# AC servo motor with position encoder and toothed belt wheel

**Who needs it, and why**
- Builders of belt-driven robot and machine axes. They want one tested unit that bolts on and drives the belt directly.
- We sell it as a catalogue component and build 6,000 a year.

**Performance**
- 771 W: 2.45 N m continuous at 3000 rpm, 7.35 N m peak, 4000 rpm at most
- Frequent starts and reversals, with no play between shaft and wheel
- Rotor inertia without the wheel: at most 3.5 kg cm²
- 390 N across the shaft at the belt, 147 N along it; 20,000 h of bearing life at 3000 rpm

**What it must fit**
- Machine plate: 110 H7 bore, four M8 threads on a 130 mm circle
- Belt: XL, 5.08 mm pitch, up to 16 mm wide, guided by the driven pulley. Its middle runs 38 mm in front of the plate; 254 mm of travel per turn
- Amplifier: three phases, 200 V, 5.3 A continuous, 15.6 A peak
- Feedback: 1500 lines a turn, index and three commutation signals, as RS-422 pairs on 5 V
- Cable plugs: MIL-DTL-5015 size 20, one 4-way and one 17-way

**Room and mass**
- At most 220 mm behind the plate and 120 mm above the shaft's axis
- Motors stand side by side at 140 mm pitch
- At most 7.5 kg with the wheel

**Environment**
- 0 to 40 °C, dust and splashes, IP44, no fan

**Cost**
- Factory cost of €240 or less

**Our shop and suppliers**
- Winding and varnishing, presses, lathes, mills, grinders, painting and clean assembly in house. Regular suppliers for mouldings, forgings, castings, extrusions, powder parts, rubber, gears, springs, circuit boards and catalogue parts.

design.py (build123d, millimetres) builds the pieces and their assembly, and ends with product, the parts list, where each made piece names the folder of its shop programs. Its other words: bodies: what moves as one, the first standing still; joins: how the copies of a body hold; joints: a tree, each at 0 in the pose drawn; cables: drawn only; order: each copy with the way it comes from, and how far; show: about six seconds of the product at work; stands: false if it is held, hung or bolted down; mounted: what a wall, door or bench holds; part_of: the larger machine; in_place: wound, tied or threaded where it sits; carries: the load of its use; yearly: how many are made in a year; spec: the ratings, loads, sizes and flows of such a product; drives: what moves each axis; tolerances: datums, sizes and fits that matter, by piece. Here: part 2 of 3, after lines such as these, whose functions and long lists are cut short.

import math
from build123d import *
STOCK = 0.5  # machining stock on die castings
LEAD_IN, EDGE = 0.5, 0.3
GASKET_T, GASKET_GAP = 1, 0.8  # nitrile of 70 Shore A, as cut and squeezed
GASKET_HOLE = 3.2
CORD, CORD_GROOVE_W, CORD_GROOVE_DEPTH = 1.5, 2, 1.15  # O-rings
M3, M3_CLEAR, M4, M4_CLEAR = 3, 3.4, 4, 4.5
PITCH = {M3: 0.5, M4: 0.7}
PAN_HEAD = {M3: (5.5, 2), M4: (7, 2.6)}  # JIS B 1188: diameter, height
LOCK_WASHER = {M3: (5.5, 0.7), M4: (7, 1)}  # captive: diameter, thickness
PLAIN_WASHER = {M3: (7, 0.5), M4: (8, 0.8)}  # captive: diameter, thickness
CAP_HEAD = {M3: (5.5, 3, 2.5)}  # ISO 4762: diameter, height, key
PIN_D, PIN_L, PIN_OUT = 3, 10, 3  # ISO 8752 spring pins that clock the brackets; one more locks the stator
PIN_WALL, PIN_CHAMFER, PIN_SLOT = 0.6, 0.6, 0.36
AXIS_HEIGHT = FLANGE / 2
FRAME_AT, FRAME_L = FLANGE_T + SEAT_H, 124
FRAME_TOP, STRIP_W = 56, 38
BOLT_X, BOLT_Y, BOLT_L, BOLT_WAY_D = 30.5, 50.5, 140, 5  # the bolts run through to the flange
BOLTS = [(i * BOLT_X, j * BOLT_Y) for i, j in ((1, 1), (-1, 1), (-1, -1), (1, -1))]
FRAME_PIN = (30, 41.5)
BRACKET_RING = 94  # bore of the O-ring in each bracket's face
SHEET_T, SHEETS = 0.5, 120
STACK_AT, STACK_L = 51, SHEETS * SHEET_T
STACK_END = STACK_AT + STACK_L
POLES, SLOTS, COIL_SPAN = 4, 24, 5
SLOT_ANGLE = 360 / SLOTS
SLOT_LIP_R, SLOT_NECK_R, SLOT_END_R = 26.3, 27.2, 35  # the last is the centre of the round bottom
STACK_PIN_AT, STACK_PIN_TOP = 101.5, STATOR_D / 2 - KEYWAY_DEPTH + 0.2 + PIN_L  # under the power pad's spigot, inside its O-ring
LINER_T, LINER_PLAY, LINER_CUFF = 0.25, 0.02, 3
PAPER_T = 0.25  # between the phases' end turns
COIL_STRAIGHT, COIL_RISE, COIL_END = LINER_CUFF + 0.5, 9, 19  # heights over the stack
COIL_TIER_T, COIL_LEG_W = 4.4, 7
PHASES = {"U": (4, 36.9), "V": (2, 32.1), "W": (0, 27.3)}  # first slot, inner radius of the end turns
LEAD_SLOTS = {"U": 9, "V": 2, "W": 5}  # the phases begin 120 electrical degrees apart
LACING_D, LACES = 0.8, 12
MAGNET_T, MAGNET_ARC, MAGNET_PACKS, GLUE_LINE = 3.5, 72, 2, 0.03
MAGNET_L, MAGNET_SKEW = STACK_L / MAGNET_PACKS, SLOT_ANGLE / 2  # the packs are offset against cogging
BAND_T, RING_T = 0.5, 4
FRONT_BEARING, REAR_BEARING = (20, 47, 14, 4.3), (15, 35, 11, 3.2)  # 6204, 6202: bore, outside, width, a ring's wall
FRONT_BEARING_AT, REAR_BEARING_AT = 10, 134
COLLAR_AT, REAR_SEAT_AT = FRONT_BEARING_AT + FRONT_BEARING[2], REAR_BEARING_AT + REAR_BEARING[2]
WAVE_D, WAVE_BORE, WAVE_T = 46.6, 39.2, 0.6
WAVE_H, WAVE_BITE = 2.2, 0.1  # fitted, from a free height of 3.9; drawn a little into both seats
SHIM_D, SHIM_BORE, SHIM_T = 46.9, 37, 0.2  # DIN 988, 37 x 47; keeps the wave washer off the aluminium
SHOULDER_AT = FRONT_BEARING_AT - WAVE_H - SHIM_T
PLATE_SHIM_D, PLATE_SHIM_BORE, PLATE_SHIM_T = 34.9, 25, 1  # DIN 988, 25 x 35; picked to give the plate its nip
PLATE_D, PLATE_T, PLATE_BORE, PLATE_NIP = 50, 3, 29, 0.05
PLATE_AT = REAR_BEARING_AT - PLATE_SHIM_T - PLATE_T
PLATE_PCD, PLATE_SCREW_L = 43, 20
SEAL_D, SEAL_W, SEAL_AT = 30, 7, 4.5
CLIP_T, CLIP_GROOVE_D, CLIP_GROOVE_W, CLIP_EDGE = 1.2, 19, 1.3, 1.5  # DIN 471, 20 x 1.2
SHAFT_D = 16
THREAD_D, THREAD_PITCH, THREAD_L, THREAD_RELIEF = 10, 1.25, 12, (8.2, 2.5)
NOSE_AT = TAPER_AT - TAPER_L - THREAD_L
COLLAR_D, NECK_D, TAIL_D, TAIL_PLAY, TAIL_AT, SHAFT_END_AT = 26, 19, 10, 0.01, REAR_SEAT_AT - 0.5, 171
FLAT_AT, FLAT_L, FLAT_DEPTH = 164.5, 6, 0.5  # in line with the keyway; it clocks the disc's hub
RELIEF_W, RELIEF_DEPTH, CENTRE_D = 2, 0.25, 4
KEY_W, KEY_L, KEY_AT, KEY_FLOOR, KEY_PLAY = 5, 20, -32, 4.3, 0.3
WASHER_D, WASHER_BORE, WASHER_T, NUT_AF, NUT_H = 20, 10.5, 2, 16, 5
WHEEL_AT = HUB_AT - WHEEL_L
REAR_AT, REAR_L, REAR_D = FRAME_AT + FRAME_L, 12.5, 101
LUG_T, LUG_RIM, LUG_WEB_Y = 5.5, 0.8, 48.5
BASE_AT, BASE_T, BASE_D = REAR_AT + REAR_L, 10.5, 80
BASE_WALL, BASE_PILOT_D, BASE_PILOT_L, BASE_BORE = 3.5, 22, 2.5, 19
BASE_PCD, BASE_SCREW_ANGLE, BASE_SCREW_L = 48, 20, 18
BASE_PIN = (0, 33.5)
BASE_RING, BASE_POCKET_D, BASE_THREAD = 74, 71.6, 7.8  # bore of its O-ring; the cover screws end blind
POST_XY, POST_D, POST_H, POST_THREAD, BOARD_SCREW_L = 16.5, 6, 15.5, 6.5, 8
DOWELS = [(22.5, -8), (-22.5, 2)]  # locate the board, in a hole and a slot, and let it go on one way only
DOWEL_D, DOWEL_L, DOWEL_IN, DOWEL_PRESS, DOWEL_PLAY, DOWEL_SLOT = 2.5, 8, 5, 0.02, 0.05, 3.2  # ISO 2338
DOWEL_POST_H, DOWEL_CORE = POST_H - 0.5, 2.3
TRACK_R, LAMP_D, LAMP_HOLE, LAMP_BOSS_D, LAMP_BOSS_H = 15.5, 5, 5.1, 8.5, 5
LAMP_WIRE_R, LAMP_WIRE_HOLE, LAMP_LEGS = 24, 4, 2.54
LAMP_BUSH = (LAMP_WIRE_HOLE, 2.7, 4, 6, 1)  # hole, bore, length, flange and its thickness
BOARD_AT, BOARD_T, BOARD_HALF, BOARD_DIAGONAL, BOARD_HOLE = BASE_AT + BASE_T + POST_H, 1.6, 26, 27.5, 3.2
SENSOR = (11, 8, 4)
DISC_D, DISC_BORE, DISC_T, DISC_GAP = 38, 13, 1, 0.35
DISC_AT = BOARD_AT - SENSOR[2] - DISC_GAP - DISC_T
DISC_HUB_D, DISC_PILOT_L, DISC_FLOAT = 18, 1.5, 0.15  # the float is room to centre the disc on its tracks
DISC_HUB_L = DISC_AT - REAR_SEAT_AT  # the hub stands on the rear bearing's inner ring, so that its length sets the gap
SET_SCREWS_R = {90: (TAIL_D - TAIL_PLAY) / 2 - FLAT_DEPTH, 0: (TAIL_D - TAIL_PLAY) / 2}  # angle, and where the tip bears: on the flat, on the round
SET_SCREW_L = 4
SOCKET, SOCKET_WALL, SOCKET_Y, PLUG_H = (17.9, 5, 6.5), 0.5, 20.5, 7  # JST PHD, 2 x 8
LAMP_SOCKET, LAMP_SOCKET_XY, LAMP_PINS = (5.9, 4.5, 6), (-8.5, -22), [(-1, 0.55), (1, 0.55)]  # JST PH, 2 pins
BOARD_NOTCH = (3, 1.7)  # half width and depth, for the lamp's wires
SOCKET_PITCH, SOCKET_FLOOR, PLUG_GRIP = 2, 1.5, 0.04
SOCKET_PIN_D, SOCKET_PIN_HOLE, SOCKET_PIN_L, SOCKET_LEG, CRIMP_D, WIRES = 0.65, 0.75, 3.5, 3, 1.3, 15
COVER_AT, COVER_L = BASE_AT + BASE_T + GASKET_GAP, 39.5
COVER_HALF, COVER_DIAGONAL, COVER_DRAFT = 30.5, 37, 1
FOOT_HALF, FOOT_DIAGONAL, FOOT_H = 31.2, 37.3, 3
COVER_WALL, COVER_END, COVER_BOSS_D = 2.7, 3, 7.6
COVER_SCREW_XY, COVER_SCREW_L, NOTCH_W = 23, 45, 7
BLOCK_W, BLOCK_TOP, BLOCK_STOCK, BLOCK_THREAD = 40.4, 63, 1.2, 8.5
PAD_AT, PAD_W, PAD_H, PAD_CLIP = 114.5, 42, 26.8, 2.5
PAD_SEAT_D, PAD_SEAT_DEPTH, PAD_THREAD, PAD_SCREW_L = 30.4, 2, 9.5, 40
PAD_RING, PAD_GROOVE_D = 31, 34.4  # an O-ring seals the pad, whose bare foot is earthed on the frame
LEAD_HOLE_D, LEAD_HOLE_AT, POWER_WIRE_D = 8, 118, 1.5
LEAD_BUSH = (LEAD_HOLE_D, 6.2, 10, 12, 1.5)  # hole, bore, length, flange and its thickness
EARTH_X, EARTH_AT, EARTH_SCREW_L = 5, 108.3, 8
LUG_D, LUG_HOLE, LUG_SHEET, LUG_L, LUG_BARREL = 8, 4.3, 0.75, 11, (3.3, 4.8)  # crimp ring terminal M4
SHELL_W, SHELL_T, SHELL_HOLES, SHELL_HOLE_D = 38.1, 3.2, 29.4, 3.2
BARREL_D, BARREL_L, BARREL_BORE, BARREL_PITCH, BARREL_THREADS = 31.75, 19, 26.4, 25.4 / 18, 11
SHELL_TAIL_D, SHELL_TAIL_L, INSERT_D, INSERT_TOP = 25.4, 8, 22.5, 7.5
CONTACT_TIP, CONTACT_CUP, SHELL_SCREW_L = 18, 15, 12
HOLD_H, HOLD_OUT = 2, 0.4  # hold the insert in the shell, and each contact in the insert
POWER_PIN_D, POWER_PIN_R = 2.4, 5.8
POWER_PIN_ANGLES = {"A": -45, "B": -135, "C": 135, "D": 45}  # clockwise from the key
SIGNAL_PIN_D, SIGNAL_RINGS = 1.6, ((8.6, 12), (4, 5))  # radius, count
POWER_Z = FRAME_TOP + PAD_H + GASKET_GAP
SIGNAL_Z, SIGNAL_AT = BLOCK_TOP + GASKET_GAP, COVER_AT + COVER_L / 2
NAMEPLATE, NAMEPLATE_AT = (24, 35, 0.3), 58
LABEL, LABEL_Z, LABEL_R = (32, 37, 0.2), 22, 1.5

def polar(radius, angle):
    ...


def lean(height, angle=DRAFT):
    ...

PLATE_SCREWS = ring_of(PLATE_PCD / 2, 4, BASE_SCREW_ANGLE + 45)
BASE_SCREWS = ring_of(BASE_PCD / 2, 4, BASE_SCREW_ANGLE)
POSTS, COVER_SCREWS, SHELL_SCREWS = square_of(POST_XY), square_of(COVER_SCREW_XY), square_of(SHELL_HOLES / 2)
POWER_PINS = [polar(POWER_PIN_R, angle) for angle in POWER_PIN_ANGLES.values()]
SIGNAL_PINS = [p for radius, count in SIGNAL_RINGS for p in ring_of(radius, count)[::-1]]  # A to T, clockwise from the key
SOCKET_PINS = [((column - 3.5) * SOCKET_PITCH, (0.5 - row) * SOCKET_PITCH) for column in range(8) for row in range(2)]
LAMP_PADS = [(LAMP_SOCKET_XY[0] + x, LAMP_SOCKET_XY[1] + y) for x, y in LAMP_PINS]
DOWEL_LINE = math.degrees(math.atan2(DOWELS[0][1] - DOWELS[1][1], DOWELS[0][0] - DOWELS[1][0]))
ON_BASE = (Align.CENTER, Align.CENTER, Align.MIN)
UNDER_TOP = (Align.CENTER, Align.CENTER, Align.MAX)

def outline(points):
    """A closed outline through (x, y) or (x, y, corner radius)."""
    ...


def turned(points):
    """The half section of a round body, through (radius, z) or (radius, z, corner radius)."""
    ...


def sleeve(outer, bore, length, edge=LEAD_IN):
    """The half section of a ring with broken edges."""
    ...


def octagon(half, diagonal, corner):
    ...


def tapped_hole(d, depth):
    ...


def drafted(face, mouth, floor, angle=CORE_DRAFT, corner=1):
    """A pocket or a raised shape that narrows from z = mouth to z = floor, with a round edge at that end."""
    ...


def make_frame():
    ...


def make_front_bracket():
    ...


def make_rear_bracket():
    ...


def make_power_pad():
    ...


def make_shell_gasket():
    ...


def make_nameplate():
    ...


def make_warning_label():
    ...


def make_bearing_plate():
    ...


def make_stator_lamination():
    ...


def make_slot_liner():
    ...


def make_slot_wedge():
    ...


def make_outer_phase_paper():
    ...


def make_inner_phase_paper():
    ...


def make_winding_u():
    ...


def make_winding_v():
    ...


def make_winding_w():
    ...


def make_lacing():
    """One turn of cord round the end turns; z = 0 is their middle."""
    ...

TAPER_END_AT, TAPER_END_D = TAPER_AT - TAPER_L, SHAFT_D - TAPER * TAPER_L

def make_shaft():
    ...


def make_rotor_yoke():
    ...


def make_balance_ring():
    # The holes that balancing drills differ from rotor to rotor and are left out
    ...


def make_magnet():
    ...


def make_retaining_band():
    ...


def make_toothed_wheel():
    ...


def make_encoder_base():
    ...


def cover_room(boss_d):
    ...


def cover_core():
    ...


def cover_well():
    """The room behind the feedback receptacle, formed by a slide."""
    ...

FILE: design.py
def cover_casting():
    with BuildPart() as casting:
        add(drafted(outline(octagon(COVER_HALF, COVER_DIAGONAL, 3)), -STOCK, COVER_L, COVER_DRAFT, 0.8))
        block = [(i * BLOCK_W / 2, y, 1.7) for i, y in ((1, 0), (1, BLOCK_TOP + BLOCK_STOCK), (-1, BLOCK_TOP + BLOCK_STOCK), (-1, 0))]
        add(drafted(outline(block), -STOCK, COVER_L, COVER_DRAFT, 0.5))
        add(drafted(outline(octagon(FOOT_HALF, FOOT_DIAGONAL, 3)), -STOCK, FOOT_H, 2, 0.15))
        with BuildSketch() as notches:
            for x, y in COVER_SCREWS:
                with Locations((1.5 * x, 1.5 * y)):
                    SlotCenterPoint((0, 0), (x / 2, y / 2), NOTCH_W + 0.5)
        for notch in notches.faces():
            add(drafted(notch, COVER_L, COVER_L - COVER_END, 5, 0.4), mode=Mode.SUBTRACT)
        add(cover_core(), mode=Mode.SUBTRACT)
        add(cover_well(), mode=Mode.SUBTRACT)
    return casting.part


def make_encoder_cover():
    top = Plane((0, BLOCK_TOP, COVER_L / 2), x_dir=(-1, 0, 0), z_dir=(0, 1, 0))
    with BuildPart() as cover:
        add(cover_casting())
        split(bisect_by=Plane.XY, keep=Keep.TOP)
        split(bisect_by=top, keep=Keep.BOTTOM)
        with Locations(*COVER_SCREWS):
            Hole(M3_CLEAR / 2)
        with Locations(top):
            with Locations(*SHELL_SCREWS):
                add(tapped_hole(M3, BLOCK_THREAD), mode=Mode.SUBTRACT)
    return cover.part


def make_cover_gasket():
    with BuildPart() as gasket:
        with BuildSketch():
            add(outline(octagon(FOOT_HALF, FOOT_DIAGONAL, 3)))
            add(cover_room(COVER_BOSS_D + 1.8), mode=Mode.SUBTRACT)
            with Locations(*COVER_SCREWS):
                Circle(GASKET_HOLE / 2, mode=Mode.SUBTRACT)
        extrude(amount=GASKET_T)
    return gasket.part


def disc_hub_outline():
    body, pilot, end = DISC_HUB_D / 2, DISC_BORE / 2 - DISC_FLOAT, DISC_HUB_L + DISC_PILOT_L
    return [(pilot - EDGE, end), (pilot, end - EDGE), (pilot, DISC_HUB_L), (body, DISC_HUB_L), (body, EDGE), (body - EDGE, 0)]


def make_disc_hub():
    bore, end = TAIL_D / 2, DISC_HUB_L + DISC_PILOT_L
    with BuildPart() as hub:
        revolve(turned([*disc_hub_outline(), (bore + EDGE, 0), (bore, EDGE), (bore, end)]), Axis.Z)
        for angle in SET_SCREWS_R:
            with Locations(Location((0, 0, FLAT_AT - REAR_SEAT_AT), (0, 0, angle)) * Rot(0, 90, 0)):
                Cylinder(M3 / 2, DISC_HUB_D, align=ON_BASE, mode=Mode.SUBTRACT)
    return hub.part


def make_code_disc():
    # Its chrome tracks, on the rear face, are left out
    with BuildPart() as disc:
        revolve(sleeve(DISC_D, DISC_BORE, DISC_T, EDGE), Axis.Z)
    return disc.part


def board_outline(inset=0):
    (half, depth), edge = BOARD_NOTCH, inset - BOARD_HALF
    corners = [p[:2] for p in octagon(BOARD_HALF - inset, BOARD_DIAGONAL - inset, 0)]
    notch = [(-half - inset, edge), (-half / 2 - inset, edge + depth), (half / 2 + inset, edge + depth), (half + inset, edge)]
    return corners[:6] + notch + corners[6:]


def make_encoder_board():
    with BuildPart() as board:
        with BuildSketch():
            Polygon(*board_outline(), align=None)
            with Locations(*POSTS):
                Circle(BOARD_HOLE / 2, mode=Mode.SUBTRACT)
            with Locations(DOWELS[0]):
                Circle((DOWEL_D + DOWEL_PLAY) / 2, mode=Mode.SUBTRACT)
            with Locations(DOWELS[1]):
                SlotOverall(DOWEL_SLOT, DOWEL_D + DOWEL_PLAY, DOWEL_LINE, mode=Mode.SUBTRACT)
            with Locations(*[(x, SOCKET_Y + y) for x, y in SOCKET_PINS], *LAMP_PADS):
                Circle(SOCKET_PIN_HOLE / 2, mode=Mode.SUBTRACT)
        extrude(amount=BOARD_T)
    return board.part


# ---- Bought parts


def make_photo_sensor():
    """Six push-pull pairs of photodiodes with their amplifiers, behind a slit mask, which lies on z = 0."""
    # The cells of A, B and their complements are interleaved on one track, so that a shift of the mask leaves their phases alone
    # Its sixteen solder pads are left out
    with BuildPart() as sensor:
        Box(*SENSOR, align=ON_BASE)
        Box(LAMP_D, LAMP_D, 0.1, align=ON_BASE, mode=Mode.SUBTRACT)
    return sensor.part


def make_lamp():
    with BuildPart() as lamp:
        revolve(turned([(0, 0), (2.9, 0), (2.9, 1), (LAMP_D / 2, 1), (LAMP_D / 2, 8.6, 2.45), (0, 8.6)]), Axis.Z)
        with GridLocations(LAMP_LEGS, 0, 2, 1):
            Box(0.5, 0.5, 4, align=UNDER_TOP)
    return lamp.part


def flanged_bush(hole, bore, length, flange, thickness):
    """The flange stands on z = 0."""
    shank, mouth = hole / 2 - GLUE_LINE, 0.3 * (hole - bore) / 2
    with BuildPart() as bush:
        revolve(turned([(bore / 2, thickness, 2 * mouth), (flange / 2, thickness), (flange / 2, 0), (shank, 0), (shank, -length, mouth), (bore / 2, -length, mouth)]), Axis.Z)
    return bush.part


def make_lamp_bush():
    return flanged_bush(*LAMP_BUSH)


def make_lead_bush():
    return flanged_bush(*LEAD_BUSH)


def o_ring(bore):
    with BuildPart() as ring:
        Torus((bore + CORD) / 2, CORD / 2)
    return ring.part


def plain_ring(outer, bore, thickness):
    with BuildPart() as ring:
        Cylinder(outer / 2, thickness, align=ON_BASE)
        Hole(bore / 2)
    return ring.part


def make_socket_pin():
    r, top = SOCKET_PIN_D / 2, SOCKET_FLOOR + SOCKET_PIN_L
    with BuildPart() as pin:
        revolve(turned([(0, -SOCKET_LEG), (r, -SOCKET_LEG), (r, 0.4), (r + 0.25, 0.4), (r + 0.25, 1), (r, 1), (r, top - EDGE), (r / 2, top), (0, top)]), Axis.Z)
    return pin.part


def crimp_contact(bore):
    r, deep = CRIMP_D / 2, SOCKET_PIN_L + 0.5
    mouth = [(0, deep), (bore / 2, deep), (bore / 2, 0)] if bore else [(0, 0)]
    with BuildPart() as crimp:
        revolve(turned([*mouth, (r, 0), (r, 2), (r + 0.15, 2), (r + 0.15, deep), (r, deep), (r, PLUG_H), (0, PLUG_H)]), Axis.Z)
    return crimp.part


def make_plug_contact():
    return crimp_contact(SOCKET_PIN_D)


def board_socket(size, pins):
    with BuildPart() as socket:
        Box(*size, align=ON_BASE)
        with Locations((0, 0, SOCKET_FLOOR)):
            Box(size[0] - 2 * SOCKET_WALL, size[1] - 2 * SOCKET_WALL, size[2], align=ON_BASE, mode=Mode.SUBTRACT)
            with Locations((0, size[1] / 2)):  # keyway
                Box(SOCKET_PITCH, 2, size[2], align=ON_BASE, mode=Mode.SUBTRACT)
        with Locations(*pins):
            add(make_socket_pin(), mode=Mode.SUBTRACT)
    return socket.part


def wire_plug(size, pins):
    with BuildPart() as plug:
        Box(size[0] - 2 * SOCKET_WALL + PLUG_GRIP, size[1] - 2 * SOCKET_WALL, PLUG_H, align=ON_BASE)
        with Locations((0, size[1] / 2 - SOCKET_WALL)):  # key
            Box(SOCKET_PITCH - 0.2, 2 * SOCKET_WALL, PLUG_H, align=ON_BASE)
        with Locations(*pins):
            add(crimp_contact(0), mode=Mode.SUBTRACT)
    return plug.part


def collared(r, top):
    """(radius, z) down a round with a collar, from top to the shell's tail."""
    return [(r, top), (r, HOLD_H), (r + HOLD_OUT, HOLD_H), (r + HOLD_OUT, 0), (r, 0), (r, -SHELL_TAIL_L)]


def insert_key():
    with BuildPart() as key:
        with Locations((INSERT_D / 2, 0, -SHELL_TAIL_L)):
            Box(1.2, 2, SHELL_TAIL_L / 2, align=ON_BASE)
    return key.part


def make_receptacle_shell():
    """The flange stands on z = 0; the key lies at +x."""
    # The coupling thread is drawn as rings
    rim, crest, bore = SHELL_T + BARREL_L, BARREL_D / 2, BARREL_BORE / 2
    root, first = crest - 0.6, rim - 1.2 - (BARREL_THREADS - 0.5) * BARREL_PITCH
    thread = [p for k in range(BARREL_THREADS) for p in ((root, first + k * BARREL_PITCH), (crest, first + (k + 0.4) * BARREL_PITCH), (crest, first + (k + 0.6) * BARREL_PITCH))]
    with BuildPart() as shell:
        with BuildSketch():
            RectangleRounded(SHELL_W, SHELL_W, 4)
            Circle(SHELL_TAIL_D / 2 - 0.5, mode=Mode.SUBTRACT)
            with Locations(*SHELL_SCREWS):
                Circle(SHELL_HOLE_D / 2, mode=Mode.SUBTRACT)
        extrude(amount=SHELL_T)
        fillet(shell.faces().sort_by(Axis.Z)[-1].outer_wire().edges(), 0.5)
        revolve(turned([(SHELL_TAIL_D / 2, -SHELL_TAIL_L), (SHELL_TAIL_D / 2, SHELL_T), (root, SHELL_T), *thread, (crest - 1, rim),
                        (bore + 0.3, rim), (bore, rim - 0.3), (bore, INSERT_TOP), *collared(INSERT_D / 2, INSERT_TOP)]), Axis.Z)
        with Locations((bore - 0.5, 0, INSERT_TOP)):
            Box(1.8, 2, rim - INSERT_TOP - 1.5, align=ON_BASE)
        add(insert_key())
    return shell.part


def receptacle_insert(pins, d):
    with BuildPart() as insert:
        revolve(turned([(0, INSERT_TOP), *collared(INSERT_D / 2, INSERT_TOP), (0, -SHELL_TAIL_L)]), Axis.Z)
        add(insert_key(), mode=Mode.SUBTRACT)
        with Locations(*pins):
            add(contact(d), mode=Mode.SUBTRACT)
    return insert.part


def contact(d):
    """A pin with a round tip and a solder cup."""
    r = d / 2
    with BuildPart() as pin:
        revolve(turned([(0, CONTACT_TIP), (r, CONTACT_TIP, 0.9 * r), *collared(r, CONTACT_TIP)[1:], (r + HOLD_OUT, -SHELL_TAIL_L), (r + HOLD_OUT, -CONTACT_CUP), (0, -CONTACT_CUP)]), Axis.Z)
    return pin.part


def make_power_shell():
    return make_receptacle_shell()


def make_power_insert():
    return receptacle_insert(POWER_PINS, POWER_PIN_D)


def make_power_contact():
    return contact(POWER_PIN_D)


def make_feedback_shell():
    return make_receptacle_shell()


def make_feedback_insert():
    return receptacle_insert(SIGNAL_PINS, SIGNAL_PIN_D)


def make_feedback_contact():
    return contact(SIGNAL_PIN_D)


def washers(d, plain):
    """The height of a pan screw's captive washers."""
    return LOCK_WASHER[d][1] + PLAIN_WASHER[d][1] * plain


def pan_screw(d, length, plain=True):
    """Cross-recessed pan head with captive washers, which stand on z = 0."""
    (head, high), lock, (washer, washer_t), under = PAN_HEAD[d], LOCK_WASHER[d][0], PLAIN_WASHER[d], washers(d, plain)
    flat = [(washer / 2, 0), (washer / 2, washer_t), (lock / 2 - 0.1, washer_t)] if plain else [(lock / 2 - 0.1, 0)]
    with BuildPart() as screw:
        revolve(turned([(0, under - length), (d / 2 - 0.35, under - length), (d / 2, under - length + 0.35), (d / 2, 0), *flat, (lock / 2 - 0.1, under), (head / 2, under),
                        (head / 2, under + high, 0.7 * high), (0, under + high)]), Axis.Z)
        for turn in (0, 90):
            with BuildSketch(Plane.XZ.rotated((0, 0, turn))):
                with Locations((0, under + high)):
                    Trapezoid(1.1 * d, 0.8 * high, 55, align=(Align.CENTER, Align.MIN), rotation=180)
            extrude(amount=0.12 * d, both=True, mode=Mode.SUBTRACT)
    return screw.part


def cap_screw(d, length):
    (head, high, key), tip = CAP_HEAD[d], 0.12 * d
    with BuildPart() as screw:
        revolve(turned([(0, -length), (d / 2 - tip, -length), (d / 2, tip - length), (d / 2, 0), (head / 2, 0), (head / 2, 0.9 * high), (0.45 * head, high), (0, high)]), Axis.Z)
        with BuildSketch(Plane.XY.offset(high)):
            RegularPolygon(key / 2, 6, major_radius=False)
        extrude(amount=-0.55 * high, mode=Mode.SUBTRACT)
    return screw.part


def make_set_screw():
    with BuildPart() as screw:
        revolve(turned([(0, -SET_SCREW_L), (1.15, -SET_SCREW_L), (M3 / 2, 0.36 - SET_SCREW_L), (M3 / 2, 0), (0, 0)]), Axis.Z)
        with BuildSketch():
            RegularPolygon(0.75, 6, major_radius=False)
        extrude(amount=-1.5, mode=Mode.SUBTRACT)
    return screw.part


def make_wheel_nut():
    with BuildPart() as nut:
        with BuildSketch():
            RegularPolygon(NUT_AF / 2, 6, major_radius=False)
        extrude(amount=NUT_H)
        revolve(turned([(THREAD_D / 2, 0), (NUT_AF / 2, 0), (NUT_AF / 2 + 2, 1.6), (NUT_AF / 2 + 2, NUT_H - 1.6), (NUT_AF / 2, NUT_H), (THREAD_D / 2, NUT_H)]), Axis.Z, mode=Mode.INTERSECT)
    return nut.part


def make_key():
    with BuildPart() as key:
        with BuildSketch():
            SlotOverall(KEY_L, KEY_W)
        extrude(amount=KEY_W)
        chamfer(key.faces().sort_by(Axis.Z)[0].edges() + key.faces().sort_by(Axis.Z)[-1].edges(), 0.3)
    return key.part


def make_spring_pin():
    with BuildPart() as pin:
        with Locations((0, 0, -PIN_L / 2)):
            Cylinder(PIN_D / 2, PIN_L)
            chamfer(pin.edges().filter_by(GeomType.CIRCLE), PIN_CHAMFER, 0.5 * PIN_WALL)
            Cylinder(PIN_D / 2 - PIN_WALL, PIN_L, mode=Mode.SUBTRACT)
        with Locations((0, -PIN_D / 2, -PIN_L / 2)):
            Box(PIN_SLOT, PIN_D, PIN_L, mode=Mode.SUBTRACT)
    return pin.part


def make_dowel():
    with BuildPart() as dowel:
        Cylinder(DOWEL_D / 2, DOWEL_L, align=ON_BASE)
        chamfer(dowel.edges().filter_by(GeomType.CIRCLE), DOWEL_D / 10)
    return dowel.part


def inner_ring(size):
    bore, _, width, wall = size
    r = bore / 2
    with BuildPart() as part:
        revolve(turned([(r + EDGE, 0), (r + wall, 0), (r + wall, width), (r + EDGE, width), (r, width - EDGE), (r, EDGE)]), Axis.Z)
    return part.part


def outer_ring(size):
    # Balls, cage and both seals are drawn as one with this ring, a little below its faces
    bore, outside, width, wall = size
    r, lip, sunk = outside / 2, bore / 2 + wall + 0.05, 0.3
    front = [(lip, sunk), (r - wall, sunk), (r - wall, 0), (r - EDGE, 0), (r, EDGE)]
    with BuildPart() as part:
        revolve(turned(front + [(x, width - z) for x, z in front[::-1]]), Axis.Z)
    return part.part


def make_wave_washer():
    wave = (WAVE_H + 2 * WAVE_BITE - WAVE_T) / 2
    edges = [Edge.make_spline([(*polar(d / 2, a), wave + wave * math.cos(math.radians(3 * a))) for a in range(0, 360, 10)], periodic=True) for d in (WAVE_BORE, WAVE_D)]
    with BuildPart() as washer:
        extrude(Face.make_surface_from_curves(*edges), amount=WAVE_T, dir=(0, 0, 1))
    return washer.part


def make_shaft_seal():
    r, h, w = SHAFT_D / 2, (SEAL_D - SHAFT_D) / 2, SEAL_W
    ring = [(0.93, 0), (1, 0.1), (1, 0.9), (0.93, 1), (0.76, 1), (0.72, 0.95), (0.72, 0.28)]
    lip = [(0.3, 0.28), (0.25, 0.42), (0.3, 0.56), (0.3, 0.76), (0.36, 0.8), (0.36, 0.88), (0.3, 0.95), (0.23, 0.95), (0, 0.72), (0.205, 0.28), (0.22, 0)]
    with BuildPart() as seal:
        with BuildSketch(Plane.XZ):
            add(outline([(r + a * h, b * w) for a, b in ring] + [(r + a * w, b * w) for a, b in lip]))
            with Locations((r + 0.34 * w, 0.66 * w)):
                Circle(0.07 * w)  # garter spring
        revolve(axis=Axis.Z)
    return seal.part


def make_circlip():
    inner, lug, back, gap, eye = CLIP_GROOVE_D / 2, 4, 2.6, 3.6, 2
    across = (gap + lug) / 2
    with BuildPart() as ring:
        with BuildSketch() as flat:
            with Locations((0, 0.2 * back)):
                Circle(inner + 0.8 * back)
            with Locations((-across, -0.6 * inner), (across, -0.6 * inner)):
                Rectangle(lug, inner + lug, align=(Align.CENTER, Align.MAX))
            Circle(inner + lug, mode=Mode.INTERSECT)
            Circle(inner, mode=Mode.SUBTRACT)
            Rectangle(gap, inner + 2 * lug, align=(Align.CENTER, Align.MAX), mode=Mode.SUBTRACT)
            fillet(flat.vertices(), 0.15 * back)
            down = math.sqrt((inner + lug - eye) ** 2 - across**2)
            with Locations((-across, -down), (across, -down)):
                Circle(eye / 2, mode=Mode.SUBTRACT)
        extrude(amount=CLIP_T)
    return ring.part


def make_earth_lug():
    barrel, length = LUG_BARREL
    with BuildPart() as lug:
        with BuildSketch():
            Circle(LUG_D / 2)
            Rectangle(LUG_L - length + 0.6, 0.85 * barrel, align=(Align.MIN, Align.CENTER))
            Circle(LUG_HOLE / 2, mode=Mode.SUBTRACT)
        extrude(amount=LUG_SHEET)
        with BuildSketch(Plane.YZ.offset(LUG_L - length)):
            with Locations((0, barrel / 2)):
                Circle(barrel / 2)
                Circle(barrel / 2 - LUG_SHEET, mode=Mode.SUBTRACT)
        extrude(amount=length)
    return lug.part


# ---- Places

MOTOR = Plane((0, 0, AXIS_HEIGHT), x_dir=(-1, 0, 0), z_dir=(0, 1, 0)).location
FORWARD = Rot(180, 0, 0)


def at(station, x=0, y=0, turn=0):
    return MOTOR * Location((x, y, station), (0, 0, turn))


def on_top(station, height, x=0, y=0):
    return Location((x, station + y, AXIS_HEIGHT + height))


def point(x, y, station):
    """A place in the coordinates of the pieces on the axis, as a place in the product."""
    return [-x, station, AXIS_HEIGHT + y]


if __name__ == "__main__":
    lamination, liner, wedge, lacing, magnet = make_stator_lamination(), make_slot_liner(), make_slot_wedge(), make_lacing(), make_magnet()
    ring, gasket, pin, plate_screw, set_screw = make_balance_ring(), make_shell_gasket(), make_spring_pin(), cap_screw(M3, PLATE_SCREW_L), make_set_screw()
    outer_paper, inner_paper, dowel = make_outer_phase_paper(), make_inner_phase_paper(), make_dowel()
    power_pin, signal_pin, socket_pin, crimp = make_power_contact(), make_feedback_contact(), make_socket_pin(), make_plug_contact()
    bolt, pad_screw, shell_screw = pan_screw(M4, BOLT_L, False), pan_screw(M3, PAD_SCREW_L), pan_screw(M3, SHELL_SCREW_L, False)
    base_screw, board_screw, cover_screw = pan_screw(M3, BASE_SCREW_L), pan_screw(M3, BOARD_SCREW_L), pan_screw(M3, COVER_SCREW_L, False)
    slots = [(k + 0.5) * SLOT_ANGLE for k in range(SLOTS)]
    stack_middle, lace = STACK_AT + STACK_L / 2, (STACK_L + COIL_RISE + COIL_END) / 2
    squeeze = (GASKET_T - GASKET_GAP) / 2
    label_place = at(COVER_AT + LABEL_Z, lean(LABEL_Z + STOCK, COVER_DRAFT) - COVER_HALF) * Rot(0, COVER_DRAFT - 90, 0)
    assembly = Compound(children=[
        at(FRAME_AT) * make_frame(),  # Frame-1
        at(0) * make_front_bracket(),  # Front bracket-1
        at(REAR_AT) * make_rear_bracket(),  # Rear bracket-1
        *[at(station) * o_ring(BRACKET_RING) for station in (FRAME_AT - CORD_GROOVE_DEPTH / 2, REAR_AT + CORD_GROOVE_DEPTH / 2)],  # Bracket O-ring
        *[at(REAR_AT + LUG_T, x, y) * bolt for x, y in BOLTS],  # Through bolt
        *[place * pin for place in (at(FRAME_AT - PIN_OUT + PIN_L, *FRAME_PIN), at(REAR_AT + PIN_OUT, *FRAME_PIN), at(BASE_AT - PIN_OUT + PIN_L, *BASE_PIN), on_top(STACK_PIN_AT, STACK_PIN_TOP))],  # Spring pin
        *[at(STACK_AT + k * SHEET_T) * lamination for k in range(SHEETS)],  # Stator lamination
        *[at(STACK_AT - LINER_CUFF, turn=a) * liner for a in slots],  # Slot liner
        *[at(STACK_AT - LINER_CUFF, turn=a) * wedge for a in slots],  # Slot wedge
        at(stack_middle) * make_winding_u(),  # Stator winding U-1
        at(stack_middle) * make_winding_v(),  # Stator winding V-1
        at(stack_middle) * make_winding_w(),  # Stator winding W-1
        *[at(stack_middle + way * lace) * outer_paper for way in (-1, 1)],  # Outer phase paper
        *[at(stack_middle + way * lace) * inner_paper for way in (-1, 1)],  # Inner phase paper
        *[at(stack_middle + way * lace, turn=k * 360 / LACES + SLOT_ANGLE) * lacing for way in (-1, 1) for k in range(LACES)],  # Lacing
        at(0) * make_shaft(),  # Shaft-1
        at(STACK_AT) * make_rotor_yoke(),  # Rotor yoke-1
        *[at(station) * ring for station in (STACK_AT - RING_T, STACK_END)],  # Balance ring
        *[at(STACK_AT + n * MAGNET_L, turn=k * 360 / POLES + n * MAGNET_SKEW) * magnet for n in range(MAGNET_PACKS) for k in range(POLES)],  # Rotor magnet
        at(STACK_AT - RING_T / 2) * make_retaining_band(),  # Retaining band-1
        at(FRONT_BEARING_AT) * inner_ring(FRONT_BEARING),  # Front bearing inner ring-1
        at(FRONT_BEARING_AT) * outer_ring(FRONT_BEARING),  # Front bearing outer ring-1
        at(REAR_BEARING_AT) * inner_ring(REAR_BEARING),  # Rear bearing inner ring-1
        at(REAR_BEARING_AT) * outer_ring(REAR_BEARING),  # Rear bearing outer ring-1
        at(FRONT_BEARING_AT - CLIP_T) * make_circlip(),  # Circlip-1
        at(PLATE_AT) * make_bearing_plate(),  # Bearing plate-1
        at(SHOULDER_AT) * plain_ring(SHIM_D, SHIM_BORE, SHIM_T),  # Shim-1

        at(PLATE_AT + PLATE_T) * plain_ring(PLATE_SHIM_D, PLATE_SHIM_BORE, PLATE_SHIM_T),  # Plate shim-1
        *[at(BASE_AT, x, y) * plate_screw for x, y in PLATE_SCREWS],  # Plate screw, thread lock
        at(FRONT_BEARING_AT - WAVE_H - WAVE_BITE) * make_wave_washer(),  # Wave washer-1
        at(SEAL_AT) * FORWARD * make_shaft_seal(),  # Shaft seal-1
        at(KEY_AT) * Plane((0, KEY_FLOOR, 0), x_dir=(0, 0, 1), z_dir=(0, 1, 0)).location * make_key(),  # Key-1
        at(WHEEL_AT, turn=90) * make_toothed_wheel(),  # Toothed wheel-1
        at(WHEEL_AT - WASHER_T) * plain_ring(WASHER_D, WASHER_BORE, WASHER_T),  # Wheel washer-1
        at(WHEEL_AT - WASHER_T - NUT_H) * make_wheel_nut(),  # Wheel nut, thread lock-1
        on_top(LEAD_HOLE_AT, FRAME_TOP - PAD_SEAT_DEPTH) * make_lead_bush(),  # Lead bush-1
        on_top(PAD_AT, FRAME_TOP - CORD_GROOVE_DEPTH / 2) * o_ring(PAD_RING),  # Pad O-ring-1
        on_top(PAD_AT, FRAME_TOP) * make_power_pad(),  # Power pad-1
        *[on_top(s, z - squeeze) * gasket for s, z in ((PAD_AT, POWER_Z - GASKET_GAP), (SIGNAL_AT, BLOCK_TOP))],  # Shell gasket
        on_top(PAD_AT, POWER_Z) * make_power_shell(),  # Power shell-1
        on_top(PAD_AT, POWER_Z) * make_power_insert(),  # Power insert-1
        *[on_top(PAD_AT, POWER_Z, x, y) * power_pin for x, y in POWER_PINS],  # Power contact
        *[on_top(PAD_AT, POWER_Z + SHELL_T, x, y) * pad_screw for x, y in SHELL_SCREWS],  # Pad screw
        on_top(EARTH_AT, FRAME_TOP - PAD_SEAT_DEPTH, EARTH_X) * Rot(0, 0, 180) * make_earth_lug(),  # Earth lug-1
        on_top(EARTH_AT, FRAME_TOP - PAD_SEAT_DEPTH + LUG_SHEET, EARTH_X) * pan_screw(M4, EARTH_SCREW_L),  # Earth screw-1
        at(BASE_AT) * make_encoder_base(),  # Encoder base-1
        at(BASE_AT + CORD_GROOVE_DEPTH / 2) * o_ring(BASE_RING),  # Base O-ring-1
        *[at(BASE_AT + BASE_T, x, y) * base_screw for x, y in BASE_SCREWS],  # Base screw
        at(BASE_AT + BASE_T - BASE_WALL - 1, 0, -TRACK_R) * make_lamp(),  # Encoder lamp-1
        at(BASE_AT + BASE_T, 0, -LAMP_WIRE_R) * make_lamp_bush(),  # Lamp bush-1
        *[at(BASE_AT + BASE_T + DOWEL_POST_H - DOWEL_IN, x, y) * dowel for x, y in DOWELS],  # Board dowel
        at(REAR_SEAT_AT) * make_disc_hub(),  # Disc hub-1
        *[at(FLAT_AT, turn=a) * Location((r + SET_SCREW_L, 0, 0), (0, 90, 0)) * set_screw for a, r in SET_SCREWS_R.items()],  # Set screw, thread lock
        at(DISC_AT) * make_code_disc(),  # Encoder disc-1
        at(BOARD_AT) * make_encoder_board(),  # Encoder board-1
        at(BOARD_AT - SENSOR[2], 0, -TRACK_R) * make_photo_sensor(),  # Photo sensor-1
        at(BOARD_AT + BOARD_T, 0, SOCKET_Y) * board_socket(SOCKET, SOCKET_PINS),  # Board socket-1
        *[at(BOARD_AT + BOARD_T, x, SOCKET_Y + y) * socket_pin for x, y in SOCKET_PINS],  # Socket pin
        at(BOARD_AT + BOARD_T + SOCKET_FLOOR, 0, SOCKET_Y) * wire_plug(SOCKET, SOCKET_PINS),  # Harness plug-1
        *[at(BOARD_AT + BOARD_T + SOCKET_FLOOR, x, SOCKET_Y + y) * crimp for x, y in SOCKET_PINS[:WIRES]],  # Plug contact
        at(BOARD_AT + BOARD_T, *LAMP_SOCKET_XY) * board_socket(LAMP_SOCKET, LAMP_PINS),  # Lamp socket-1
        *[at(BOARD_AT + BOARD_T, x, y) * socket_pin for x, y in LAMP_PADS],  # Lamp socket pin
        at(BOARD_AT + BOARD_T + SOCKET_FLOOR, *LAMP_SOCKET_XY) * wire_plug(LAMP_SOCKET, LAMP_PINS),  # Lamp plug-1
        *[at(BOARD_AT + BOARD_T + SOCKET_FLOOR, x, y) * crimp for x, y in LAMP_PADS],  # Lamp plug contact
        *[at(BOARD_AT + BOARD_T, x, y) * board_screw for x, y in POSTS],  # Board screw
        at(BASE_AT + BASE_T - squeeze) * make_cover_gasket(),  # Cover gasket-1
        at(COVER_AT) * make_encoder_cover(),  # Encoder cover-1
        *[at(COVER_AT + COVER_L - COVER_END, x, y) * cover_screw for x, y in COVER_SCREWS],  # Cover screw
        on_top(SIGNAL_AT, SIGNAL_Z) * make_feedback_shell(),  # Feedback shell-1
        on_top(SIGNAL_AT, SIGNAL_Z) * make_feedback_insert(),  # Feedback insert-1
        *[on_top(SIGNAL_AT, SIGNAL_Z, x, y) * signal_pin for x, y in SIGNAL_PINS],  # Feedback contact
        *[on_top(SIGNAL_AT, SIGNAL_Z + SHELL_T, x, y) * shell_screw for x, y in SHELL_SCREWS],  # Shell screw
        on_top(NAMEPLATE_AT, FRAME_TOP) * make_nameplate(),  # Nameplate-1
        label_place * make_warning_label(),  # Warning label-1
    ])


def copies(name, count):
    return [f"{name}-{k + 1}" for k in range(count)]


def made(name, material, finish, **more):
    return {name: {"folder": name.lower().replace(" ", "_"), "material": material, "finish": finish, **more}}


def bought(name, sold_as, material, finish, grams, **more):
    return {name: {"bought": sold_as, "material": material, "finish": finish, "grams": grams, **more}}


def bought_screw(name, d, length, plain=True):
    under, thread = washers(d, plain), min(length - washers(d, plain), 25)
    sold_as = f"pan head screw JIS B 1188 M{d} x {length}, cross recess, steel 8.8, captive spring washer" + " and plain washer" * plain
    grams = round(0.0062 * (d * d * length + PAN_HEAD[d][0] ** 2 * (PAN_HEAD[d][1] + under)), 2)
    threads = [{"male": True, "d": d, "pitch": PITCH[d], "from": [0, 0, under - length + thread], "to": [0, 0, under - length]}]
    return bought(name, sold_as, "steel", "blackened steel", grams, threads=threads)


def lead(d, finish, *stations):
    """A wire through (place, heading) pairs, both in the coordinates of the pieces on the axis."""
    return {"d": d, "finish": finish, "through": [["housing", point(*p), [-way[0], way[2], way[1]]] for p, way in stations]}


def fit(d, z, size, **more):
    return {"at": [d / 2, 0, z], "size": size, **more}


def placed(x, y, z, within):
    return {"at": [x, y, z], "place": within}


def put(names, way, travel, **more):
    return {"put": [names] if isinstance(names, str) else names, "from": list(way), "travel": travel, **more}


FRONT, REAR, ABOVE = (0, -1, 0), (0, 1, 0), (0, 0, 1)
UP, DOWN, BACK = (0, 1, 0), (0, -1, 0), (0, 0, 1)  # headings of wires
LAMINATIONS, LINERS, WEDGES = copies("Stator lamination", SHEETS), copies("Slot liner", SLOTS), copies("Slot wedge", SLOTS)
MAGNETS, LACINGS = copies("Rotor magnet", POLES * MAGNET_PACKS), copies("Lacing", 2 * LACES)
WINDINGS = [f"Stator winding {phase}-1" for phase in PHASES]
POWER_RECEPTACLE = ["Power shell-1", "Power insert-1", *copies("Power contact", len(POWER_PINS))]
FEEDBACK_RECEPTACLE = ["Feedback shell-1", "Feedback insert-1", *copies("Feedback contact", len(SIGNAL_PINS))]
BOARD_SOCKET, HARNESS_PLUG = ["Board socket-1", *copies("Socket pin", len(SOCKET_PINS))], ["Harness plug-1", *copies("Plug contact", WIRES)]
SOCKET_SOLD_AS, PLUG_SOLD_AS = "shrouded header JST B16B-PHDSS, 2 x 8, 3 A", "keyed plug JST PHDR-16VS with crimp contacts, 2 x 8, 3 A"
LAMP_HEADER, LAMP_PLUG = ["Lamp socket-1", *copies("Lamp socket pin", 2)], ["Lamp plug-1", *copies("Lamp plug contact", 2)]
LAMP_HEADER_SOLD_AS, LAMP_PLUG_SOLD_AS = "shrouded header JST B2B-PH-K-S, 2 pins, 2 A", "keyed plug JST PHR-2 with crimp contacts, 2 pins, 2 A"
SET_SCREWS, WHEEL_NUT = copies("Set screw, thread lock", 2), "Wheel nut, thread lock-1"
PHASE_SLOTS = [[(first + side + pole * SLOTS // POLES) % SLOTS for side in (0, COIL_SPAN) for pole in range(POLES)] for first, _ in PHASES.values()]
PAPERS = [copies("Outer phase paper", 2), copies("Inner phase paper", 2), []]  # those that are laid in after each phase
PAPER_SOLD_AS = f"aramid insulating paper tape {COIL_END - COIL_RISE} x {PAPER_T}, class H"
FEEDBACK_PINS = dict(zip("ABCDEFGHJKLMNPRST", SIGNAL_PINS))
HARNESS = "HGABCDEFKLMNPRJ"  # the feedback contact of each pin of the board's socket
PLUG_TOP_AT = BOARD_AT + BOARD_T + SOCKET_FLOOR + PLUG_H
POWER_SOLD_AS = "box mount receptacle MS3102A20-4P, 4 pins, 500 V 23 A, solder cups"
FEEDBACK_SOLD_AS = "box mount receptacle MS3102A20-29P, 17 pins, 500 V 13 A, solder cups"
WIRE_SOLD_AS = "enamelled copper wire 2 x 0.75 mm, class F, phase {}: 4 coils of 24 turns, 0.5 ohm, 200 V 5.3 A"
BLACK, OLIVE = "#1b1c1f paint", "#4a4e42 paint"


def in_well(radius, angle, drop, heading, rise=0):
    """A place of a wire in the pad's well, drop below the cups; the angles are seen from above."""
    (x, y), (dx, dy) = polar(radius, angle), polar(1, heading)
    return (-x, POWER_Z - CONTACT_CUP - drop, PAD_AT + y), (-dx, rise, dy)


def slack_turn(letter):
    """Clockwise round the well and up into a cup: the slack that lets the receptacle lift out for soldering."""
    angle, bend = POWER_PIN_ANGLES[letter], 6
    return [in_well(13.5, angle + 95, 3, angle + 5), in_well(8.3, angle + 46, bend, angle - 90), (in_well(POWER_PIN_R, angle, 0, 0)[0], UP)]


def phase_lead(phase, colour, across, letter, sweep, drop):
    """From the phase's first coil, along the back of the stack, through the bush at a place across its bore, to the power receptacle."""
    angle, station, turn = (LEAD_SLOTS[phase] + 0.5) * SLOT_ANGLE, LEAD_HOLE_AT + across[1], POWER_PIN_ANGLES[letter] + sweep
    side, top = math.copysign(1, 90 - angle), FRAME_TOP - PAD_SEAT_DEPTH
    mouth = top - LEAD_BUSH[2] + 0.5
    start = ((*polar(SLOT_END_R + 2, angle), STACK_END + COIL_STRAIGHT + 1), (*polar(1, angle + 60 * side), 0.2))
    along = [((*polar(42, 90 - 30 * side), LEAD_HOLE_AT - 1.5), (*polar(1, 90 + 60 * side), 0)), ((across[0] + 5.5 * side, mouth - 5.5, LEAD_HOLE_AT), (-side, 0, across[1] / 6))]
    if abs(90 - angle) < SLOT_ANGLE:
        start, along = (start[0], (-0.5, 0.7, 0.4)), []
    return lead(POWER_WIRE_D, colour, start, *along, ((across[0], mouth, station), UP), ((across[0], top - 1, station), UP),
                in_well(11, turn, drop, turn - 90, 2), *slack_turn(letter))


def earth_lead():
    crimp = (LUG_L - EARTH_X, FRAME_TOP - PAD_SEAT_DEPTH + LUG_BARREL[0] / 2, EARTH_AT)
    return lead(POWER_WIRE_D, "green plastic", (crimp, (1, 0, 0)), *slack_turn("D"))


def star_lead(a, b, angle):
    """Along the rear end turns, from the end of phase a to the end of phase b."""
    ends = [(PHASES[phase][1] + COIL_TIER_T / 2, turn) for phase, turn in ((a, angle), (b, angle + 20))]
    return lead(1.4, "white plastic", *[((*polar(r, turn), STACK_END + COIL_END + 0.6), (*polar(1, turn + 90), 0)) for r, turn in ends])


def signal_lead(k, letter):
    """From the harness plug, round a loop that lets the cover come off, to a cup of the feedback receptacle."""
    x, row, top, pin = SOCKET_PINS[k][0], k % 2, PLUG_TOP_AT, FEEDBACK_PINS[letter]
    y, bend, loop = SOCKET_Y + SOCKET_PINS[k][1], 4 - row, 3 + row
    colour = ("red", "blue", "yellow", "purple", "orange", "brown", "grey", "green")[k // 2] if row == 0 else "black" if k == 1 else "white"
    return lead(0.9, f"{colour} plastic", ((x, y, top), BACK), ((x, y - bend, top + bend), DOWN), ((x, 0, top + bend), DOWN), ((x, -loop, top + bend + loop), BACK),
                ((x, 0, top + bend + 2 * loop), UP), ((x, SOCKET_Y - 5, top + bend + 2 * loop), UP), ((-pin[0], SIGNAL_Z - CONTACT_CUP, SIGNAL_AT + pin[1]), UP))


def lamp_lead(side):
    """From a leg of the lamp, through the base, past the disc and the board's notch, and over into its plug."""
    leg, x, foot, y = side * LAMP_LEGS / 2, side * 0.5, BASE_AT + 2.5, -LAMP_WIRE_R
    notch = BOARD_NOTCH[1] / 2 - BOARD_HALF
    return lead(0.8, "red plastic" if side > 0 else "black plastic", ((leg, -TRACK_R - 0.25, foot), DOWN), ((x, y + 3, foot), DOWN), ((x, y, foot + 3), BACK),
                ((x, y, COVER_AT), BACK), ((x, notch, BOARD_AT), BACK), ((x, notch, PLUG_TOP_AT), BACK),
                ((LAMP_SOCKET_XY[0] / 2, (notch + LAMP_SOCKET_XY[1]) / 2, PLUG_TOP_AT + 5 - side), (-1, 0.3, 0)), ((*LAMP_PADS[side > 0], PLUG_TOP_AT), (0, 0, -1)))


product = {
    "name": "AC servo motor 771 W with optical encoder and toothed wheel",
    "yearly": 6000,
    "pieces": {
        **made("Frame", "aluminium 6063-T6", BLACK),
        **made("Front bracket", "aluminium A380", BLACK),
        **made("Rear bracket", "aluminium A380", BLACK),
        **made("Power pad", "aluminium A380", BLACK),
        **made("Encoder base", "aluminium A380", BLACK),
        **made("Encoder cover", "aluminium A380", BLACK),
        **made("Shell gasket", "rubber NBR", "black rubber"),
        **made("Cover gasket", "rubber NBR", "black rubber"),
        **made("Nameplate", "aluminium 1050-H14", "#8cc46a paint"),
        **made("Warning label", "PET", "#d5dbe0 plastic"),
        **made("Bearing plate", "structural steel S355", "zinc steel"),
        **made("Stator lamination", "electrical steel M400-50A", "steel"),
        **made("Slot liner", "PET", "white plastic", flexible=True),
        **made("Slot wedge", "PET", "white plastic", flexible=True),
        **made("Shaft", "steel C45", "steel", threads=[{"male": True, "d": THREAD_D, "pitch": THREAD_PITCH, "from": [0, 0, NOSE_AT], "to": [0, 0, TAPER_END_AT - THREAD_RELIEF[1]]}]),
        **made("Rotor yoke", "free-cutting steel 11SMnPb30", "steel"),
        **made("Balance ring", "brass C360", "brass"),
        **made("Toothed wheel", "sintered steel", "blackened steel"),
        **made("Disc hub", "brass C360", "brass"),
        **made("Encoder board", "FR4", "green plastic"),
        **{k: v for phase in PHASES for k, v in bought(f"Stator winding {phase}", WIRE_SOLD_AS.format(phase), "copper", "copper", 200).items()},
        **bought("Outer phase paper", PAPER_SOLD_AS, "aramid paper", "#e8dfc4 plastic", 0.6),
        **bought("Inner phase paper", PAPER_SOLD_AS, "aramid paper", "#e8dfc4 plastic", 0.5),
        **bought("Lacing", "polyester lacing cord 0.8 mm", "polyester cord", "white plastic", 0.04),
        **bought("Rotor magnet", "Sm2Co17 arc magnet R24.5 x 3.5 x 30, 72 degrees, 1.05 T, magnetised radially, half of them north outward", "samarium cobalt", "nickel", 25),
        **bought("Retaining band", "resin-impregnated glass banding tape, wound 0.5 mm thick", "glass fibre tape", "#d8c98e plastic", 9),
        **{f"Front bearing {ring} ring": {"bought": "BEARING 6204"} for ring in ("inner", "outer")},
        **{f"Rear bearing {ring} ring": {"bought": "BEARING 6202"} for ring in ("inner", "outer")},
        **bought("Circlip", "shaft circlip DIN 471 20 x 1.2, groove 19 x 1.3", "spring steel", "blackened spring steel", 1.3),
        **bought("Wave washer", "wave spring washer for bearing 6204, 46.6 x 39.2 x 0.6, 90 N", "spring steel", "bright steel", 2.3, flexible=True),
        **bought("Shaft seal", "rotary shaft seal 16 x 30 x 7, type A, fkm", "rubber FKM", "black rubber", 7.8),
        **bought("Key", "parallel key DIN6885 A 5 x 5 x 20, steel C45", "steel C45", "bright steel", 3.7),
        **bought("Spring pin", "slotted spring pin ISO 8752 3 x 10, heavy duty, 6.32 kN", "spring steel", "blackened spring steel", 0.33, flexible=True),
        **bought("Earth lug", "crimp ring terminal M4, uninsulated, 0.5-1.5 mm2, 19 A", "copper, tinned", "tinned", 0.56),
        **bought("Shim", "shim ring 37 x 47 x 0.2, steel, DIN 988", "steel", "bright steel", 1),
        **bought("Plate shim", "shim ring 25 x 35 x 1, steel, DIN 988", "steel", "bright steel", 3.7),
        **{f"{place} O-ring": {"bought": f"ORING {bore}x{CORD}", "material": "rubber FKM"} for place, bore in (("Bracket", BRACKET_RING), ("Pad", PAD_RING), ("Base", BASE_RING))},
        "Wheel washer": {"bought": "ISO7089 M10"},
        "Wheel nut, thread lock": {"bought": "ISO4035 M10x1.25"},
        "Plate screw, thread lock": {"bought": f"ISO4762 M3x{PLATE_SCREW_L}"},
        "Board dowel": {"bought": f"ISO2338 {DOWEL_D}x{DOWEL_L}"},
        "Set screw, thread lock": {"bought": f"ISO4026 M3x{SET_SCREW_L}"},
        **bought_screw("Through bolt", M4, BOLT_L, False),
        **bought_screw("Pad screw", M3, PAD_SCREW_L),
        **bought_screw("Shell screw", M3, SHELL_SCREW_L, False),
        **bought_screw("Earth screw", M4, EARTH_SCREW_L),
        **bought_screw("Base screw", M3, BASE_SCREW_L),
        **bought_screw("Board screw", M3, BOARD_SCREW_L),
        **bought_screw("Cover screw", M3, COVER_SCREW_L, False),
        **bought("Power shell", POWER_SOLD_AS, "aluminium", OLIVE, 24),
        **bought("Power insert", POWER_SOLD_AS, "diallyl phthalate", "#1d3f8f plastic", 10),
        **bought("Power contact", POWER_SOLD_AS, "brass", "silver", 1.5),
        **bought("Feedback shell", FEEDBACK_SOLD_AS, "aluminium", OLIVE, 24),
        **bought("Feedback insert", FEEDBACK_SOLD_AS, "diallyl phthalate", "#33200f plastic", 10),
        **bought("Feedback contact", FEEDBACK_SOLD_AS, "brass", "silver", 0.7),
        **bought("Encoder lamp", "infrared LED 5 mm with collimating lens, 1.4 V 50 mA", "epoxy", "clear", 0.3),
        **bought("Lamp bush", "flanged insulating bush 2.7 x 4 x 4, heat-stabilised nylon", "PA66", "white plastic", 0.06),
        **bought("Lead bush", "flanged insulating bush 6.2 x 8 x 10, heat-stabilised nylon", "PA66", "white plastic", 0.36),
        **bought("Encoder disc", "glass code disc 38 x 13 x 1, 1500 lines, index and three pole tracks", "glass", "clear", 2.5),
        **bought("Photo sensor", "encoder photodiode array with amplifiers and slit mask, 6 push-pull channels, interleaved count cells, 5 V, 200 kHz", "epoxy", "black plastic", 0.8),
        **bought("Board socket", SOCKET_SOLD_AS, "PA66", "white plastic", 0.3),
        **bought("Socket pin", SOCKET_SOLD_AS, "brass", "tinned", 0.03),
        **bought("Harness plug", PLUG_SOLD_AS, "PA66", "white plastic", 0.35),
        **bought("Plug contact", PLUG_SOLD_AS, "phosphor bronze", "tinned", 0.04),
        **bought("Lamp socket", LAMP_HEADER_SOLD_AS, "PA66", "white plastic", 0.08),
        **bought("Lamp socket pin", LAMP_HEADER_SOLD_AS, "brass", "tinned", 0.03),
        **bought("Lamp plug", LAMP_PLUG_SOLD_AS, "PA66", "white plastic", 0.08),
        **bought("Lamp plug contact", LAMP_PLUG_SOLD_AS, "phosphor bronze", "tinned", 0.04),
    },
    "bodies": {
        "housing": ["Frame-1"],
        "rotor": ["Shaft-1", "Rotor yoke-1", *copies("Balance ring", 2), *MAGNETS, "Retaining band-1", "Front bearing inner ring-1", "Rear bearing inner ring-1",
                  "Circlip-1", "Key-1", "Toothed wheel-1", "Wheel washer-1", WHEEL_NUT, "Disc hub-1", *SET_SCREWS, "Encoder disc-1"],
    },
    "joins": [
        *[[a, b, "glue"] for a, b in zip(LAMINATIONS, LAMINATIONS[1:])],  # bonding varnish
        *[[sheet, "Frame-1", "press"] for sheet in LAMINATIONS[:-round(RELIEF_W / SHEET_T)]],  # the frame is heated and shrunk on
        *[[liner, LAMINATIONS[SHEETS // 2], "glue"] for liner in LINERS],
        *[[winding, film[slot], "glue"] for winding, slots in zip(WINDINGS, PHASE_SLOTS) for film in (LINERS, WEDGES) for slot in slots],
        *[[paper, winding, "glue"] for winding, papers in zip(WINDINGS, PAPERS) for paper in papers],
        *[[cord, WINDINGS[0], "tie"] for cord in LACINGS],  # each turn goes round all three phases
        # These go on warm, as shrink fits
        *[[part, "Shaft-1", "press"] for part in ("Rotor yoke-1", *copies("Balance ring", 2), "Front bearing inner ring-1", "Rear bearing inner ring-1")],
        *[[magnet, "Rotor yoke-1", "glue"] for magnet in MAGNETS],
        *[["Retaining band-1", part, "glue"] for part in MAGNETS + copies("Balance ring", 2)],
        ["Circlip-1", "Shaft-1", "snap"],
        ["Shaft seal-1", "Front bracket-1", "press"],
        ["Spring pin-1", "Frame-1", "press"],
        ["Spring pin-2", "Frame-1", "press"],
        ["Spring pin-3", "Encoder base-1", "press"],
        ["Spring pin-4", "Frame-1", "press"],
        *[[pin, "Encoder base-1", "press"] for pin in copies("Board dowel", 2)],
        ["Encoder disc-1", "Disc hub-1", "glue"],
        ["Encoder lamp-1", "Encoder base-1", "glue"],
        ["Lamp bush-1", "Encoder base-1", "glue"],  # silicone, which also holds the wires in each bush
        ["Lead bush-1", "Frame-1", "glue"],
        ["Photo sensor-1", "Encoder board-1", "solder"],
        *[[pin, "Encoder board-1", "solder"] for pin in BOARD_SOCKET[1:] + LAMP_HEADER[1:]],
        # Both plugs hold by their contacts and a friction lock, and pull out by hand
        ["Harness plug-1", "Board socket-1", "press"],
        ["Lamp plug-1", "Lamp socket-1", "press"],
        ["Nameplate-1", "Frame-1", "glue"],
        ["Warning label-1", "Encoder cover-1", "glue"],
    ],
    "joints": [{"name": "shaft", "type": "hinge", "on": "housing", "moves": "rotor", "at": point(0, 0, FRONT_BEARING_AT + FRONT_BEARING[2] / 2), "axis": [0, 1, 0]}],
    "drives": [{"joint": "shaft", "by": [WINDINGS[2], "Rotor yoke-1"], "rated": 2.45, "peak": 7.35, "speed": 24000, "brake": False}],
    # Supply, from the amplifier in its cabinet, which also holds the overload protection and the stop circuit (contactor and braking resistors):
    #   three phases, 200 V, 5.3 A rated and 15.6 A peak: power contacts A, B, C -> ETFE leads of AWG 18, 600 V, 150 C -> windings U, V, W -> star point
    #   protective earth: power contact D -> earth lug, under its own screw in the frame; brackets and pad bear on the frame with bare faces
    #   +5 V, 0.25 A, and 0 V, and lamp plug -> lamp (20 mA)
    #   A, B, Z and U, V, W, each between a cell and its complement -> RS-422 drivers -> six pairs -> feedback contacts A to F and K to R; J earths the screen
    # Each solder cup has a heat-shrink sleeve, which is left out
    "cables": [
        phase_lead("U", "red plastic", (-1.8, -0.3), "A", 185, 2.5),
        phase_lead("V", "white plastic", (0.6, 1.7), "B", 205, 5),
        phase_lead("W", "blue plastic", (1.2, -1.4), "C", 205, 3),
        earth_lead(),
        star_lead("W", "V", 320),
        star_lead("V", "U", 340),
        lamp_lead(1),
        lamp_lead(-1),
        *[signal_lead(k, letter) for k, letter in enumerate(HARNESS)],
    ],
    "order": [
        {"group": "stator", "steps": [
            {"put": LAMINATIONS[:1]},
            *[put(sheet, REAR, 5) for sheet in LAMINATIONS[1:]],
            put(LINERS, REAR, 70),
            # One stroke of the inserter draws a phase's coils in through the slots' mouths, and their wedges behind them
            *[step for winding, slots, papers in zip(WINDINGS, PHASE_SLOTS, PAPERS)
              for step in (put([WEDGES[slot] for slot in slots], REAR, 90), *({"put": [name], "in_place": "wound"} for name in (winding, *papers)))],
            {"put": LACINGS, "in_place": "tied"}]},
        {"group": "front end", "steps": [{"put": ["Front bracket-1"]}, put("Shim-1", REAR, 20), put("Wave washer-1", REAR, 20), put("Bracket O-ring-1", REAR, 15)]},
        {"group": "rear end", "steps": [{"put": ["Rear bracket-1"]}, put("Bracket O-ring-2", FRONT, 12)]},
        {"group": "rotor unit", "steps": [
            {"put": ["Shaft-1"]},
            put("Balance ring-1", REAR, 130),
            put("Rotor yoke-1", REAR, 125),
            put("Balance ring-2", REAR, 65),
            *[put(name, (-x, 0, y), 15) for k, name in enumerate(MAGNETS) for x, y in [polar(1, k % POLES * 360 / POLES + k // POLES * MAGNET_SKEW)]],
            {"put": ["Retaining band-1"], "in_place": "wound"},
            put(["Front bearing inner ring-1", "Front bearing outer ring-1"], FRONT, 85),
            put("Circlip-1", FRONT, 70),
            put("Bearing plate-1", REAR, 45),
            put("Plate shim-1", REAR, 45),
            put(["Rear bearing inner ring-1", "Rear bearing outer ring-1"], REAR, 45),
            put("@rear end", REAR, 45),
            put(copies("Plate screw, thread lock", 4), REAR, 45)]},  # 0.9 N m
        {"group": "encoder body", "steps": [
            {"put": ["Encoder base-1"]},
            put(copies("Board dowel", 2), REAR, 10),
            put("Lamp bush-1", REAR, 10),
            put("Encoder lamp-1", FRONT, 20),
            put("Spring pin-3", FRONT, 12),
            put("Base O-ring-1", FRONT, 10)]},
        # The sensor's mask is set to the board's dowel holes under a camera, within 0.02, and soldered there
        {"group": "board", "steps": [{"put": ["Encoder board-1"]}, put("Photo sensor-1", FRONT, 10), put(BOARD_SOCKET, REAR, 10), put(LAMP_HEADER, REAR, 10)]},
        {"group": "cover", "steps": [
            {"put": ["Encoder cover-1"]},
            put("Shell gasket-2", ABOVE, 10),
            put(FEEDBACK_RECEPTACLE, ABOVE, 20),
            put(copies("Shell screw", 4), ABOVE, 35),  # 0.6 N m squeezes the gasket by a fifth
            put("Warning label-1", (1, 0, 0), 10)]},
        {"put": ["Frame-1"]},
        put("@stator", FRONT, 125),  # up to the shoulder of the frame, which is at 160 C; the jig's peg, through the pin's hole, holds the keyway in line
        put("Spring pin-4", ABOVE, 12),  # into the keyway, once the frame is cold
        put("Lead bush-1", ABOVE, 15),
        put("Spring pin-1", FRONT, 12),
        put("Spring pin-2", REAR, 12),
        put("@rotor unit", REAR, 200),  # on a guide
        put("@front end", FRONT, 90),
        put(copies("Through bolt", 4), REAR, BOLT_L + 5),  # 1.6 N m, which leaves room for the frame's growth
        put("Shaft seal-1", FRONT, 65),
        put("Earth lug-1", ABOVE, 10),
        put("Earth screw-1", ABOVE, 12),
        put("Pad O-ring-1", ABOVE, 10),
        put("Power pad-1", ABOVE, 10),
        put("Shell gasket-1", ABOVE, 10),
        put(POWER_RECEPTACLE, ABOVE, 20),
        put(copies("Pad screw", 4), ABOVE, PAD_SCREW_L + 20),  # 0.6 N m
        put("@encoder body", REAR, 30),
        put(copies("Base screw", 4), REAR, 35),
        put("Disc hub-1", REAR, 35),  # up to the bearing's inner ring
        *[put(name, (-x, 0, y), 35) for name, angle in zip(SET_SCREWS, SET_SCREWS_R) for x, y in [polar(1, angle)]],  # the one on the flat first
        # Direct current in winding U lines the rotor up. Under a camera the disc is turned on its wet glue until the edge of track U lies over the lamp,
        # centred on its tracks within 0.005 while the shaft turns, and cured by ultraviolet light
        put("Encoder disc-1", REAR, 10),
        put("@board", REAR, 10),  # on to its dowels
        put(copies("Board screw", 4), REAR, 15),
        put(LAMP_PLUG, REAR, 10),
        put(HARNESS_PLUG, REAR, 10),
        put("Cover gasket-1", REAR, 30),
        put("@cover", REAR, 35),
        put(copies("Cover screw", 4), REAR, COVER_SCREW_L + 5),  # 0.4 N m squeezes the gasket by a fifth
        put("Nameplate-1", ABOVE, 10),
        put("Key-1", ABOVE, 10),
        put("Toothed wheel-1", FRONT, 45),
        put("Wheel washer-1", FRONT, 15),
        put(WHEEL_NUT, FRONT, 12),  # 15 N m
    ],
